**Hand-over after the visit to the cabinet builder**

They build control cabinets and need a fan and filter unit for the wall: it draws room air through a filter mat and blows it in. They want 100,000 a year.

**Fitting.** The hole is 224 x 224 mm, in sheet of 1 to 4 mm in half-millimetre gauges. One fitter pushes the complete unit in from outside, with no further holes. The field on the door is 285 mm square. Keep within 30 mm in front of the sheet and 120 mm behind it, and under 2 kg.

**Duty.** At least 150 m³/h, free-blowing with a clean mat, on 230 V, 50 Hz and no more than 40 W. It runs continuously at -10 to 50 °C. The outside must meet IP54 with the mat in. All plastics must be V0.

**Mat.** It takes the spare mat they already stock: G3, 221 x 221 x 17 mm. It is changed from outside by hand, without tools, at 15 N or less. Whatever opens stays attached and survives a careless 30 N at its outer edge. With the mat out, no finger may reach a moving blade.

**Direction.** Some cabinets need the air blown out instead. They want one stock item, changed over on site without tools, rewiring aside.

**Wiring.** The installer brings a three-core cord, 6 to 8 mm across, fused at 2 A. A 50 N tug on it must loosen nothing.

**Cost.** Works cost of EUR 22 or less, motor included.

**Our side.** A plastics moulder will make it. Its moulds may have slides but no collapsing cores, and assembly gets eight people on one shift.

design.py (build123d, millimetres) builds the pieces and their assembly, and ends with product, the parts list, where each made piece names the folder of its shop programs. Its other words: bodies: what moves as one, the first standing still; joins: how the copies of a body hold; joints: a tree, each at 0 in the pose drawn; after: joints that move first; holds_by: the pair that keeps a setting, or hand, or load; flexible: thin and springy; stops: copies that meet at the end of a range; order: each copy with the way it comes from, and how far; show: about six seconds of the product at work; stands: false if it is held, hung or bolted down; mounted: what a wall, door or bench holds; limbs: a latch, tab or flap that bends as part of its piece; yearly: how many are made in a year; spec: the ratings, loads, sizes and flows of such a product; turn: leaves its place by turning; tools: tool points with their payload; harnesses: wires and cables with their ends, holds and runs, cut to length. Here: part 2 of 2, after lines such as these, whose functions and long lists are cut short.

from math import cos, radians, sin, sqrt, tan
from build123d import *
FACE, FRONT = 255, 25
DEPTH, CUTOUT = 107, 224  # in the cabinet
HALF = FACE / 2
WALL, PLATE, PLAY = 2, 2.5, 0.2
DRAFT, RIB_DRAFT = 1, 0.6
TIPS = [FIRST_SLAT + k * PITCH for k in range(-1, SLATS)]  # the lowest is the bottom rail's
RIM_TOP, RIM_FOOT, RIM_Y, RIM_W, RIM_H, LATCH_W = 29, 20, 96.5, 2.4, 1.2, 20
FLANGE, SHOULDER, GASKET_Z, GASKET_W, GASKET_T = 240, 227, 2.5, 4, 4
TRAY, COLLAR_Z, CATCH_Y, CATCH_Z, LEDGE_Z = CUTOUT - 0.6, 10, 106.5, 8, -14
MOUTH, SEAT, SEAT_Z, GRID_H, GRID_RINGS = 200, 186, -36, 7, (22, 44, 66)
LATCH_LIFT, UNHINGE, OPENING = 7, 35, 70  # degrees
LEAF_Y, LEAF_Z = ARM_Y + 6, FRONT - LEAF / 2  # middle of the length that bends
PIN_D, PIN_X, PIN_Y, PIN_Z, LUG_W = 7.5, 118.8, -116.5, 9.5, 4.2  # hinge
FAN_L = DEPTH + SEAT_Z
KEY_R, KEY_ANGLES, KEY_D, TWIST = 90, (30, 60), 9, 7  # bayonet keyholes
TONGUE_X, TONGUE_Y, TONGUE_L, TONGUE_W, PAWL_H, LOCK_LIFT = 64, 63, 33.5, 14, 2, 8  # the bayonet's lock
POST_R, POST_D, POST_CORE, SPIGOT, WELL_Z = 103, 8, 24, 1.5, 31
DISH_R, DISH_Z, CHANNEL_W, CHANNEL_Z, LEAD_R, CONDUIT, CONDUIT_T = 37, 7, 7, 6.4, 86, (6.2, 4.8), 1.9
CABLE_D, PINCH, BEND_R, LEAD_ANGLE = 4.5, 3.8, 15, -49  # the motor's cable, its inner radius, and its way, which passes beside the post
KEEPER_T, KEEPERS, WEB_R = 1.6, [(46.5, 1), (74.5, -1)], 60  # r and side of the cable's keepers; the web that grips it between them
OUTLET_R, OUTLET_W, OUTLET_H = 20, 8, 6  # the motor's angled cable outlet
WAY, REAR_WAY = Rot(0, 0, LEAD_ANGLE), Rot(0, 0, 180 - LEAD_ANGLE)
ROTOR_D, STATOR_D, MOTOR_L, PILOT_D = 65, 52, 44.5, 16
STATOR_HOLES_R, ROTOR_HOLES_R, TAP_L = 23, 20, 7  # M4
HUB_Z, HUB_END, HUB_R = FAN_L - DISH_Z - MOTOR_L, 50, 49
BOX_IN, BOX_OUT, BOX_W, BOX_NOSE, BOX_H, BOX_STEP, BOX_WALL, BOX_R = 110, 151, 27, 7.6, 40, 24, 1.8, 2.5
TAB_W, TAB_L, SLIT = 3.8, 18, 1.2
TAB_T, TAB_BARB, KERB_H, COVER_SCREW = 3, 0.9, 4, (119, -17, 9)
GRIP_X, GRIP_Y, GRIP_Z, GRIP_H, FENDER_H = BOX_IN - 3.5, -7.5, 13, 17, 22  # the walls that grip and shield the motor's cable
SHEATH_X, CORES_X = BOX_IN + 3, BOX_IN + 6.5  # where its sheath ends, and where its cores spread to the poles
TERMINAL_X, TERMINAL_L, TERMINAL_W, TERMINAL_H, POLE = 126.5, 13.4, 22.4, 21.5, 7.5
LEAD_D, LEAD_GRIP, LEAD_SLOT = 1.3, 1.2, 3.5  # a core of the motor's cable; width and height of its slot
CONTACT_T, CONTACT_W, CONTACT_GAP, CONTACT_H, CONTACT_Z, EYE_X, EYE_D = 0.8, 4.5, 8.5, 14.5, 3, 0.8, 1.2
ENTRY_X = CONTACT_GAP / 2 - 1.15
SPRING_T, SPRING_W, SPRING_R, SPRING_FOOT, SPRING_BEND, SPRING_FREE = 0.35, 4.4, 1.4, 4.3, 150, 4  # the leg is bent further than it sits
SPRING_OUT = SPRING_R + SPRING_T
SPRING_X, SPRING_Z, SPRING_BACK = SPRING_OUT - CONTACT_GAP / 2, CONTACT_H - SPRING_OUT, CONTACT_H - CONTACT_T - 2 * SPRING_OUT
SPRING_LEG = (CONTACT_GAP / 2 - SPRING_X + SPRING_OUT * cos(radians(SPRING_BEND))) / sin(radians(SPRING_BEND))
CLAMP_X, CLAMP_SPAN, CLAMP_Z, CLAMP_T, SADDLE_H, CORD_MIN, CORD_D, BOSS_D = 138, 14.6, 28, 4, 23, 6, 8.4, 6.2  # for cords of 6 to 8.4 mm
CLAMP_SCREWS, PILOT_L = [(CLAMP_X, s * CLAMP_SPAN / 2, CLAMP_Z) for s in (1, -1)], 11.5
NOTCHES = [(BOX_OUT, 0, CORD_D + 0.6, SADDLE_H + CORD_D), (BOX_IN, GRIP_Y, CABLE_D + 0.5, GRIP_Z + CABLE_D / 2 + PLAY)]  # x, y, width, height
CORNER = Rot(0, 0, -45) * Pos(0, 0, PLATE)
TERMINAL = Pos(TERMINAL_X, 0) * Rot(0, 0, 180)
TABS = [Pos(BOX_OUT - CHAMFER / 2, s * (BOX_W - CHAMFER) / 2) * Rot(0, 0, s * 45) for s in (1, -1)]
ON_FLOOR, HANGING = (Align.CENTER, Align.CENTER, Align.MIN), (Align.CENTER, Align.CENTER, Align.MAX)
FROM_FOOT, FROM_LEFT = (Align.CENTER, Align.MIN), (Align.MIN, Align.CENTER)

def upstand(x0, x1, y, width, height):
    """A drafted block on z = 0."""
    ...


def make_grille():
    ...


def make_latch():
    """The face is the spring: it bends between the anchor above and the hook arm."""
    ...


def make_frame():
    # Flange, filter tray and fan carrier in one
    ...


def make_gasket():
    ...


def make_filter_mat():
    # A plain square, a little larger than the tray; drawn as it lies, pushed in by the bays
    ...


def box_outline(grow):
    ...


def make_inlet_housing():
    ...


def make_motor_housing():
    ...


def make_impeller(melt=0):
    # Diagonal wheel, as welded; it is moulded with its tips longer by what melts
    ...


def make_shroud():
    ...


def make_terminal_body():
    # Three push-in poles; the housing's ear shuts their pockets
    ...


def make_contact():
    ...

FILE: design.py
def make_clamp_spring():
    # Its origin is the centre of the upper bend; the leg presses the wire on the contact, and the upturned foot stops the leg
    with BuildPart() as spring:
        with BuildSketch(Plane.XZ):
            with BuildLine():
                sides = []
                for r in (SPRING_R, SPRING_OUT):
                    upper, lower = CenterArc((0, 0), r, 180, -SPRING_BEND), CenterArc((0, -SPRING_BACK), r, 180, SPRING_BEND)
                    Line(upper @ 0, lower @ 0)
                    sides.append((PolarLine(upper @ 1, SPRING_LEG, 90 - SPRING_BEND), PolarLine(lower @ 1, SPRING_FOOT, SPRING_BEND - 90)))
                for inner, outer in zip(*sides):
                    Line(inner @ 1, outer @ 1)
            make_face()
        extrude(amount=SPRING_W / 2, both=True)
    return spring.part


def make_cord_clamp():
    with BuildPart() as clamp:
        with BuildSketch():
            SlotCenterToCenter(CLAMP_SPAN, BOSS_D, rotation=90)
            with GridLocations(0, CLAMP_SPAN, 1, 2):
                Circle(1.6, mode=Mode.SUBTRACT)
        extrude(amount=CLAMP_T)
    return clamp.part


def make_terminal_cover():
    with BuildPart() as cover:
        for grow, height, mode in ((-0.4, BOX_H, Mode.ADD), (0, BOX_STEP, Mode.ADD), (-BOX_WALL, BOX_H - WALL, Mode.SUBTRACT)):
            extrude(box_outline(grow), height, taper=RIB_DRAFT, mode=mode)
        fillet(edges().group_by(Axis.Z)[-1], 1.2)
        # a snap tab between two slits on each slanted face
        for tab in TABS:
            with BuildSketch(Plane(tab * Pos(-TAB_T, 0))):  # backed by a rib
                Rectangle(TAB_T - 1.4, TAB_W, align=FROM_LEFT)
            extrude(amount=BOX_H - WALL, taper=-RIB_DRAFT)
            with BuildSketch(Plane(tab)):
                with GridLocations(0, TAB_W + SLIT + 0.3, 1, 2):
                    Rectangle(4.6, SLIT + 0.3)
            extrude(amount=TAB_L, taper=RIB_DRAFT, mode=Mode.SUBTRACT)
            with BuildSketch(Plane(tab * Rot(90, 0, 0))):
                Polygon((-TAB_T, 0), (0.1 - TAB_T, -PLATE - 2.6), (-0.5, -PLATE - 2.6), (TAB_BARB, -PLATE - 0.6), (TAB_BARB, -PLATE - PLAY), (0, -PLATE - PLAY), (0, 0), align=None)
            extrude(amount=TAB_W / 2, both=True)
        # a lug for the screw that holds the inner end, and notches for the supply cord and the motor's cable
        with BuildSketch(Plane(Pos(COVER_SCREW))):
            Circle(BOSS_D / 2 + 0.5)
            Rectangle(BOSS_D + 1, BOSS_D / 2 + 1, align=FROM_FOOT)
            Circle(1.6, mode=Mode.SUBTRACT)
        extrude(amount=PLATE)
        add([upstand(x - 4, x + 4, *sizes) for x, *sizes in NOTCHES], mode=Mode.SUBTRACT)
    return cover.part


def make_motor_stator():
    with BuildPart() as stator:
        Cylinder(ROTOR_D / 2, 10, align=ON_FLOOR)
        Cylinder(STATOR_D / 2, MOTOR_L - 8, align=ON_FLOOR)
        with BuildSketch(Plane(REAR_WAY * Pos(OUTLET_R, 0))):  # the outlet anchors the cable and leads it out sideways
            RectangleRounded(OUTLET_W, OUTLET_W, 1)
        extrude(amount=-OUTLET_H)
        with PolarLocations(STATOR_HOLES_R, 4):
            Cylinder(2, TAP_L, align=ON_FLOOR, mode=Mode.SUBTRACT)
    return stator.part


def make_motor_rotor():
    with BuildPart() as rotor:
        with Locations((0, 0, 11)):
            Cylinder(ROTOR_D / 2, MOTOR_L - 11, align=ON_FLOOR)
        Cylinder(STATOR_D / 2 + 0.1, MOTOR_L - 7.9, align=ON_FLOOR, mode=Mode.SUBTRACT)
        with Locations((0, 0, MOTOR_L)):
            Cylinder(PILOT_D / 2, PLATE, align=ON_FLOOR)
            with PolarLocations(ROTOR_HOLES_R, 3, 180):
                Hole(2, TAP_L)
    return rotor.part


def make_screw(d, length, head_d, head_h):
    """Pan head with a cross recess."""
    with BuildPart() as screw:
        Cylinder(head_d / 2, head_h, align=ON_FLOOR)
        fillet(edges().group_by(Axis.Z)[-1], head_h / 2)
        with Locations((0, 0, -length)):
            Cylinder(d / 2, length, align=ON_FLOOR)
        with Locations((0, 0, head_h)), PolarLocations(0, 2, angular_range=180):
            Box(d, d / 4, head_h, mode=Mode.SUBTRACT)
    return screw.part


UNIT = Pos(0, 0, HALF) * Rot(90, 0, 0)
FAN = UNIT * Pos(0, 0, SEAT_Z) * Rot(0, 180, 0)
REAR = UNIT * Pos(0, 0, -DEPTH)
MOTOR = REAR * Pos(0, 0, DISH_Z)
EAR = FAN * CORNER
POLES = [EAR * TERMINAL * Pos(0, k * POLE, CONTACT_Z) for k in (-1, 0, 1)]

if __name__ == "__main__":
    contact, spring = make_contact(), make_clamp_spring()
    motor_screw, housing_screw, clamp_screw = make_screw(4, 8, 8, 3.1), make_screw(3.5, 13, 6.6, 2.9), make_screw(2.9, 13, 5.5, 2.4)
    assembly = Compound(children=[
        UNIT * make_frame(),  # Frame-1
        UNIT * make_grille(),  # Grille-1
        UNIT * make_latch(),  # Latch-1
        UNIT * Pos(0, 0, GASKET_Z - GASKET_T) * make_gasket(),  # Gasket-1
        UNIT * Pos(0, 0, LEDGE_Z) * make_filter_mat(),  # Filter mat-1
        FAN * make_inlet_housing(),  # Inlet housing-1
        REAR * make_motor_housing(),  # Motor housing-1
        FAN * make_impeller(),  # Impeller-1
        FAN * make_shroud(),  # Shroud-1
        MOTOR * make_motor_stator(),  # Motor stator-1
        MOTOR * make_motor_rotor(),  # Motor rotor-1
        EAR * TERMINAL * make_terminal_body(),  # Terminal body-1
        *[pole * contact for pole in POLES],  # Contact
        *[pole * Pos(SPRING_X, 0, SPRING_Z) * spring for pole in POLES],  # Clamp spring
        EAR * Pos(CLAMP_X, 0, CLAMP_Z) * make_cord_clamp(),  # Cord clamp-1
        EAR * make_terminal_cover(),  # Terminal cover-1
        *[MOTOR * hole * Pos(0, 0, -PLATE) * Rot(180, 0, 0) * motor_screw for hole in PolarLocations(STATOR_HOLES_R, 4)],  # Motor screw
        *[FAN * hole * Pos(0, 0, HUB_Z - PLATE) * Rot(180, 0, 0) * motor_screw for hole in PolarLocations(ROTOR_HOLES_R, 3)],  # Impeller screw
        *[REAR * hole * Pos(0, 0, WELL_Z) * Rot(180, 0, 0) * housing_screw for hole in PolarLocations(POST_R, 4, 45)],  # Housing screw
        *[EAR * Pos(boss) * Pos(0, 0, CLAMP_T) * clamp_screw for boss in CLAMP_SCREWS],  # Clamp screw
        EAR * Pos(COVER_SCREW) * Pos(0, 0, PLATE) * clamp_screw,  # Cover screw-1
    ])


def at(place, *point):
    return [round(v, 3) for v in (place * Pos(*point)).position]


def copies(name, count):
    return [f"{name}-{k + 1}" for k in range(count)]


def tapped(holes, z0, z1):
    return [{"male": False, "d": 4, "pitch": 0.7, "from": at(hole, 0, 0, z0), "to": at(hole, 0, 0, z1)} for hole in holes]


def heading(place, *way):
    return [round(v, 4) for v in (place * Pos(*way)).position - place.position]


def arc(place, r, *angles):
    """Points of a wire's bend round the y axis of this place, from x toward z."""
    return [at(place * Rot(0, -angle, 0), r, 0, 0) for angle in angles]


def pole_ends(by, out, *point):
    return {net: {"on": f"Contact-{k + 1}", "by": by, "at": at(POLES[k], *point), "out": out} for k, net in enumerate(NETS)}


def core_runs(**cores):
    """From the end of a sheath to the poles: each core's free length, and the points that it is led by."""
    return [{"via": ["sheath", length, *[at(EAR, *point) for point in way], net], "dressed": True} for net, (length, *way) in cores.items()]


def conductors(kind, d, size, source):
    """A three-core cable, and its own cores beyond the end of its sheath."""
    return {"cables": [{"kind": kind, "d": d, "from": source, "to": "sheath", "cores": [[net, net, net, *core] for net, core in NETS.items()]}],
            "wires": [[net, f"sheath.{net}", f"{net}.1", f"{size} {colour}", amps] for net, (colour, amps) in NETS.items()]}


def motor_cable():
    # It comes with the motor: along the channel, down the conduit, past the post and into the terminal box
    way, r = FAN * WAY, BEND_R + CABLE_D / 2
    outlet, high, low, radial = OUTLET_R + OUTLET_W / 2, FAN_L - (KEEPER_T + CHANNEL_Z) / 2, CONTACT_Z - (LEAD_D + PLAY) / 2, heading(way, 1, 0, 0)
    bends = [*arc(way * Pos(LEAD_R - r, 0, high - r), r, 90, 60, 30, 0), *arc(way * Pos(LEAD_R + r, 0, PLATE + GRIP_Z + r), r, 180, 210, 240)]
    grip, fork = GRIP_X + 1.5, (CORES_X, GRIP_Y, GRIP_Z)
    last = {"along": OUT, "after": "@terminal"}  # the tail hangs free while the contacts are soldered on, and goes in with the terminal
    return {"name": "Motor cable", "after": "Housing screw-1",
            "ends": {"motor": {"on": "Motor stator-1", "by": "lead", "at": at(way, outlet, 0, high), "out": radial},
                     "sheath": {"body": "fan", "by": "strip", "at": at(EAR, SHEATH_X, GRIP_Y, GRIP_Z), **last},
                     **pole_ends("solder", IN, EYE_X, 0, low - CONTACT_Z)},
            "holds": {"web": {"by": "Motor housing-1", "at": at(way, WEB_R, 0, high), "along": radial},
                      "grip": {"by": "Inlet housing-1", "at": at(EAR, grip, GRIP_Y, GRIP_Z), **last}},
            "runs": [["motor", WEB_R - outlet, "web", 84, *bends, "grip", SHEATH_X - grip, "sheath"],
                     *core_runs(L=(19, fork, (CORES_X, -POLE, low)), N=(22, fork, (CORES_X, 0, low)),
                                PE=(34, (CORES_X + 0.5, GRIP_Y, GRIP_Z), *[(CORES_X - 1.5, POLE, z) for z in (GRIP_Z, low)]))],  # clear of the terminal's hook
            **conductors("3x0.5 PTFE cable with silicone sheath, 300/500 V", CABLE_D, "0.5 mm2 PTFE", "motor")}


def supply_cord():
    # The installer brings it from a 2 A fuse; it is the thinnest that the clamp takes, and is drawn only inside the cover
    x, z, sheath = TERMINAL_X - ENTRY_X, (SADDLE_H + CLAMP_Z) / 2, CLAMP_X - 4
    fork = (sheath - 3, 0, z)
    return {"name": "Installer's cord", "after": "@terminal",
            "ends": {"mains": {"body": "fan", "by": "open", "at": at(EAR, BOX_OUT, 0, SADDLE_H + CORD_MIN / 2), "out": IN},
                     "sheath": {"body": "fan", "by": "strip", "at": at(EAR, sheath, 0, z), "along": IN},
                     **pole_ends("spring", BACK, ENTRY_X, 0, CONTACT_H - 4)},  # the bare ends reach past the springs' tips
            "holds": {"clamp": {"by": "Cord clamp-1", "at": at(EAR, CLAMP_X, 0, z), "along": IN}},
            "runs": [{"via": ["mains", BOX_OUT - CLAMP_X, "clamp", CLAMP_X - sheath, "sheath"], "dressed": True},
                     *core_runs(L=(21, fork, (126.5, -4, 26.5), (x, -POLE, 22.5)), N=(18, (x, 0, z)),
                                PE=(42, fork, (123, -3.5, 35.5), (116, 7, 32.5), (x, POLE, TERMINAL_H)))],
            **conductors("3x0.75 mains cord H05VV-F", CORD_MIN, "0.75 mm2", "mains")}


AMPS = 0.21
NETS = {"PE": ("green-yellow", 0), "N": ("blue", AMPS), "L": ("brown", AMPS)}  # pole by pole; the earth cores are the longest, and let go last
FORE, BACK, OUT, IN = [0, -1, 0], [0, 1, 0], heading(EAR, 1, 0, 0), heading(EAR, -1, 0, 0)
HINGE = {"at": at(UNIT, 0, PIN_Y, PIN_Z), "axis": [1, 0, 0]}
MOTOR_NAME = "external-rotor shaded-pole motor 230 V 35 W, 2500 rpm, insulation class F, with ball bearings, thermal cut-out and sheathed three-core lead from a side outlet"
product = {
    "name": "Enclosure fan and filter unit",
    "yearly": 100000,
    "pieces": {
        "Frame": {"folder": "frame", "material": "ABS V0", "finish": "black plastic"},
        "Grille": {"folder": "grille", "material": "ABS V0", "finish": "#d7dad8 plastic"},
        "Latch": {"folder": "latch", "material": "PC V0", "finish": "#15508f plastic"},
        "Gasket": {"bought": "self-adhesive silicone foam sealing strip V0, 4 x 4 from the roll, soft: 14 kPa at 25%", "material": "foam", "finish": "dark grey foam", "grams": 3},
        "Filter mat": {"bought": "filter mat G3, 221 x 221 x 17, progressive, 350 g/m2, 20 Pa at 1 m/s", "material": "polyester nonwoven fabric", "finish": "#2a2a2a felt", "grams": 17},
        "Inlet housing": {"folder": "inlet_housing", "material": "PA6-GF30 V0", "finish": "black plastic"},
        "Motor housing": {"folder": "motor_housing", "material": "PA6-GF30 V0", "finish": "black plastic"},
        "Impeller": {"folder": "impeller", "material": "PA6-GF30 V0", "finish": "black plastic"},
        "Shroud": {"folder": "shroud", "material": "PA6-GF30 V0", "finish": "black plastic"},
        "Terminal body": {"folder": "terminal_body", "material": "PA6 V0", "finish": "white plastic"},
        "Contact": {"folder": "contact", "material": "brass C260", "finish": "tin"},
        "Clamp spring": {"folder": "clamp_spring", "material": "stainless spring steel 301", "finish": "stainless steel", "flexible": True},
        "Cord clamp": {"folder": "cord_clamp", "material": "PA6-GF30 V0", "finish": "black plastic"},
        "Terminal cover": {"folder": "terminal_cover", "material": "PC-ABS V0", "finish": "#3a3a3a plastic"},
        "Motor stator": {"bought": MOTOR_NAME, "material": "aluminium A380", "finish": "aluminium", "grams": 520, "threads": tapped(PolarLocations(STATOR_HOLES_R, 4), 0, TAP_L)},
        "Motor rotor": {"bought": MOTOR_NAME, "material": "steel", "finish": "black paint", "grams": 330, "threads": tapped(PolarLocations(ROTOR_HOLES_R, 3, 180), MOTOR_L, MOTOR_L - TAP_L)},
        "Motor screw": {"bought": "ISO7045 M4x8"},
        "Impeller screw": {"bought": "ISO7045 M4x8"},
        "Housing screw": {"bought": "TAPPING 3.5x13"},
        "Clamp screw": {"bought": "TAPPING 2.9x13"},
        "Cover screw": {"bought": "TAPPING 2.9x13"},
    },
    "bodies": {
        "frame": ["Frame-1", "Gasket-1", "Filter mat-1"],
        "grille": ["Grille-1", "Latch-1"],
        "fan": ["Inlet housing-1", "Motor housing-1", "Motor stator-1", "Terminal body-1", "Terminal cover-1", "Cord clamp-1", *copies("Contact", 3),
                *copies("Clamp spring", 3), *copies("Motor screw", 4), *copies("Housing screw", 4), *copies("Clamp screw", 2), "Cover screw-1"],
        "wheel": ["Motor rotor-1", "Impeller-1", "Shroud-1", *copies("Impeller screw", 3)],
    },
    "joins": [["Latch-1", "Grille-1", "snap"], ["Gasket-1", "Frame-1", "glue"], ["Shroud-1", "Impeller-1", "weld"],
              ["Terminal body-1", "Inlet housing-1", "snap"], ["Terminal cover-1", "Inlet housing-1", "snap"],
              *[[name, "Motor stator-1", "glue"] for name in copies("Motor screw", 4)],  # screwed in with thread-locking adhesive
              *[[name, "Motor rotor-1", "glue"] for name in copies("Impeller screw", 3)],  # likewise
              ["Filter mat-1", "Frame-1", "press"]],  # the soft, oversize mat is tucked in and lifts out by hand
    "joints": [
        # open, its heels lie on the frame's toes
        {"name": "open", "type": "hinge", "on": "frame", "moves": "grille", **HINGE, "range": [0, OPENING],
         "after": {"latch": LATCH_LIFT}, "holds_by": ["latch", "Frame-1"]},
        # at the end of the twist the fan pulls off, and goes back either way round
        {"name": "bayonet", "type": "hinge", "on": "frame", "moves": "fan", "at": at(FAN, 0, 0, 0), "axis": BACK, "range": [0, TWIST],
         "after": {"lock": LOCK_LIFT}, "holds_by": ["lock", "Inlet housing-1"]},
        {"name": "run", "type": "hinge", "on": "fan", "moves": "wheel", "at": at(MOTOR, 0, 0, MOTOR_L / 2), "axis": BACK},
    ],
    "limbs": [  # the mounting clips bend too, but only against the cabinet, which is not drawn
        {"name": "latch", "of": "Latch-1", "box": [[-LATCH_W, TIPS[-3], 0], [LATCH_W, LEAF_Y, FRONT + 3]], "at": at(UNIT, 0, LEAF_Y, LEAF_Z), "axis": [-1, 0, 0], "range": [0, LATCH_LIFT]},
        {"name": "lock", "of": "Frame-1", "at": at(UNIT, TONGUE_X + 4, TONGUE_Y, SEAT_Z + WALL / 2), "axis": [0, 0, -1], "range": [0, LOCK_LIFT],
         "box": [[TONGUE_X + 4, TONGUE_Y - TONGUE_W / 2 - 0.5, SEAT_Z - PAWL_H - 0.5], [TONGUE_X + TONGUE_L + 0.5, TONGUE_Y + TONGUE_W / 2 + 0.5, SEAT_Z + WALL + 0.5]]},
    ],
    "stops": [*[{"joint": "open", "at": end, "between": ["Grille-1", "Frame-1"]} for end in (0, OPENING)],
              {"joint": "latch", "at": LATCH_LIFT, "between": ["latch", "Grille-1"]},
              {"joint": "bayonet", "at": 0, "between": ["Inlet housing-1", "Frame-1"]}],
    "harnesses": [motor_cable(), supply_cord()],
    "order": [
        {"group": "wheel", "steps": [{"put": ["Impeller-1"]}, {"put": ["Shroud-1"], "from": FORE, "travel": 40}]},
        {"group": "drive", "steps": [{"put": ["Motor stator-1", "Motor rotor-1"]}, {"put": ["@wheel"], "from": FORE, "travel": 50},
                                     {"put": copies("Impeller screw", 3), "from": FORE, "travel": 20}]},  # balanced as one
        # the motor's cable is threaded through its window and conduit, and soldered on, before the contacts go into their body
        {"group": "terminal", "steps": [{"put": copies("Contact", 3)}, {"put": copies("Clamp spring", 3), "from": BACK, "travel": 20},
                                        {"put": ["Terminal body-1"], "from": BACK, "travel": 20}]},
        {"group": "fan", "steps": [
            {"put": ["Motor housing-1"]},
            {"put": ["@drive"], "from": FORE, "travel": 50},
            {"put": copies("Motor screw", 4), "from": BACK, "travel": 20},
            {"put": ["Inlet housing-1"], "from": FORE, "travel": 50},
            {"put": copies("Housing screw", 4), "from": BACK, "travel": 50},
            {"put": ["@terminal"], "from": BACK, "travel": 80},
            {"put": ["Cord clamp-1"], "from": BACK, "travel": 80},
            {"put": copies("Clamp screw", 2), "from": BACK, "travel": 80},
            {"put": ["Terminal cover-1"], "from": BACK, "travel": 80},
            {"put": ["Cover screw-1"], "from": BACK, "travel": 80}]},
        {"group": "front", "steps": [{"put": ["Grille-1"]}, {"put": ["Latch-1"], "from": FORE, "travel": 30}]},
        {"put": ["Frame-1"]},
        {"put": ["Gasket-1"], "from": BACK, "travel": 50},
        {"put": ["@fan"], "turn": {"at": at(FAN, 0, 0, 0), "axis": BACK, "angle": TWIST}, "from": BACK, "travel": 20},
        {"put": ["Filter mat-1"], "from": FORE, "travel": 40},
        {"put": ["@front"], "turn": {**HINGE, "angle": UNHINGE}, "from": [0, -sin(radians(UNHINGE)), cos(radians(UNHINGE))], "travel": 30},
    ],
    "show": [{"move": {"latch": LATCH_LIFT}, "seconds": 0.4}, {"move": {"open": OPENING}, "seconds": 1.4}, {"move": {"open": 0}, "seconds": 1.2},
             {"move": {"latch": 0}, "seconds": 0.3}, {"move": {"run": 1440}, "seconds": 3, "steady": True}],
    "stands": False,
    "mounted": ["Frame-1"],
    "spec": {  # the installer brings the cord and the 2 A fuse that clears a fault; IP54 is the outer side's, the fan's is IP20
        "size": [FACE, FRONT + RIM_H + DEPTH, FACE], "volts": 230, "amps": AMPS, "hz": 50, "watts": 35, "watts_lost": 28, "ka": 1.5, "cooling": "AF", "ip": "IP54", "grams": 1700,
        "mates": [["Frame-1", "panel cut-out 224 x 224"]],
        "swap": {"pull": FORE, "grip": "Latch-1", "release": "latch", "live": False, "tools": False},  # it is the mat that is swapped; the unit stays in the wall
        "flows": [{"of": "air", "bar": 0.001, "in": at(UNIT, 0, 40, LEDGE_Z - 10), "out": at(REAR, 0, 60, 10)}],  # the air first passes the slats and the mat
    },
}
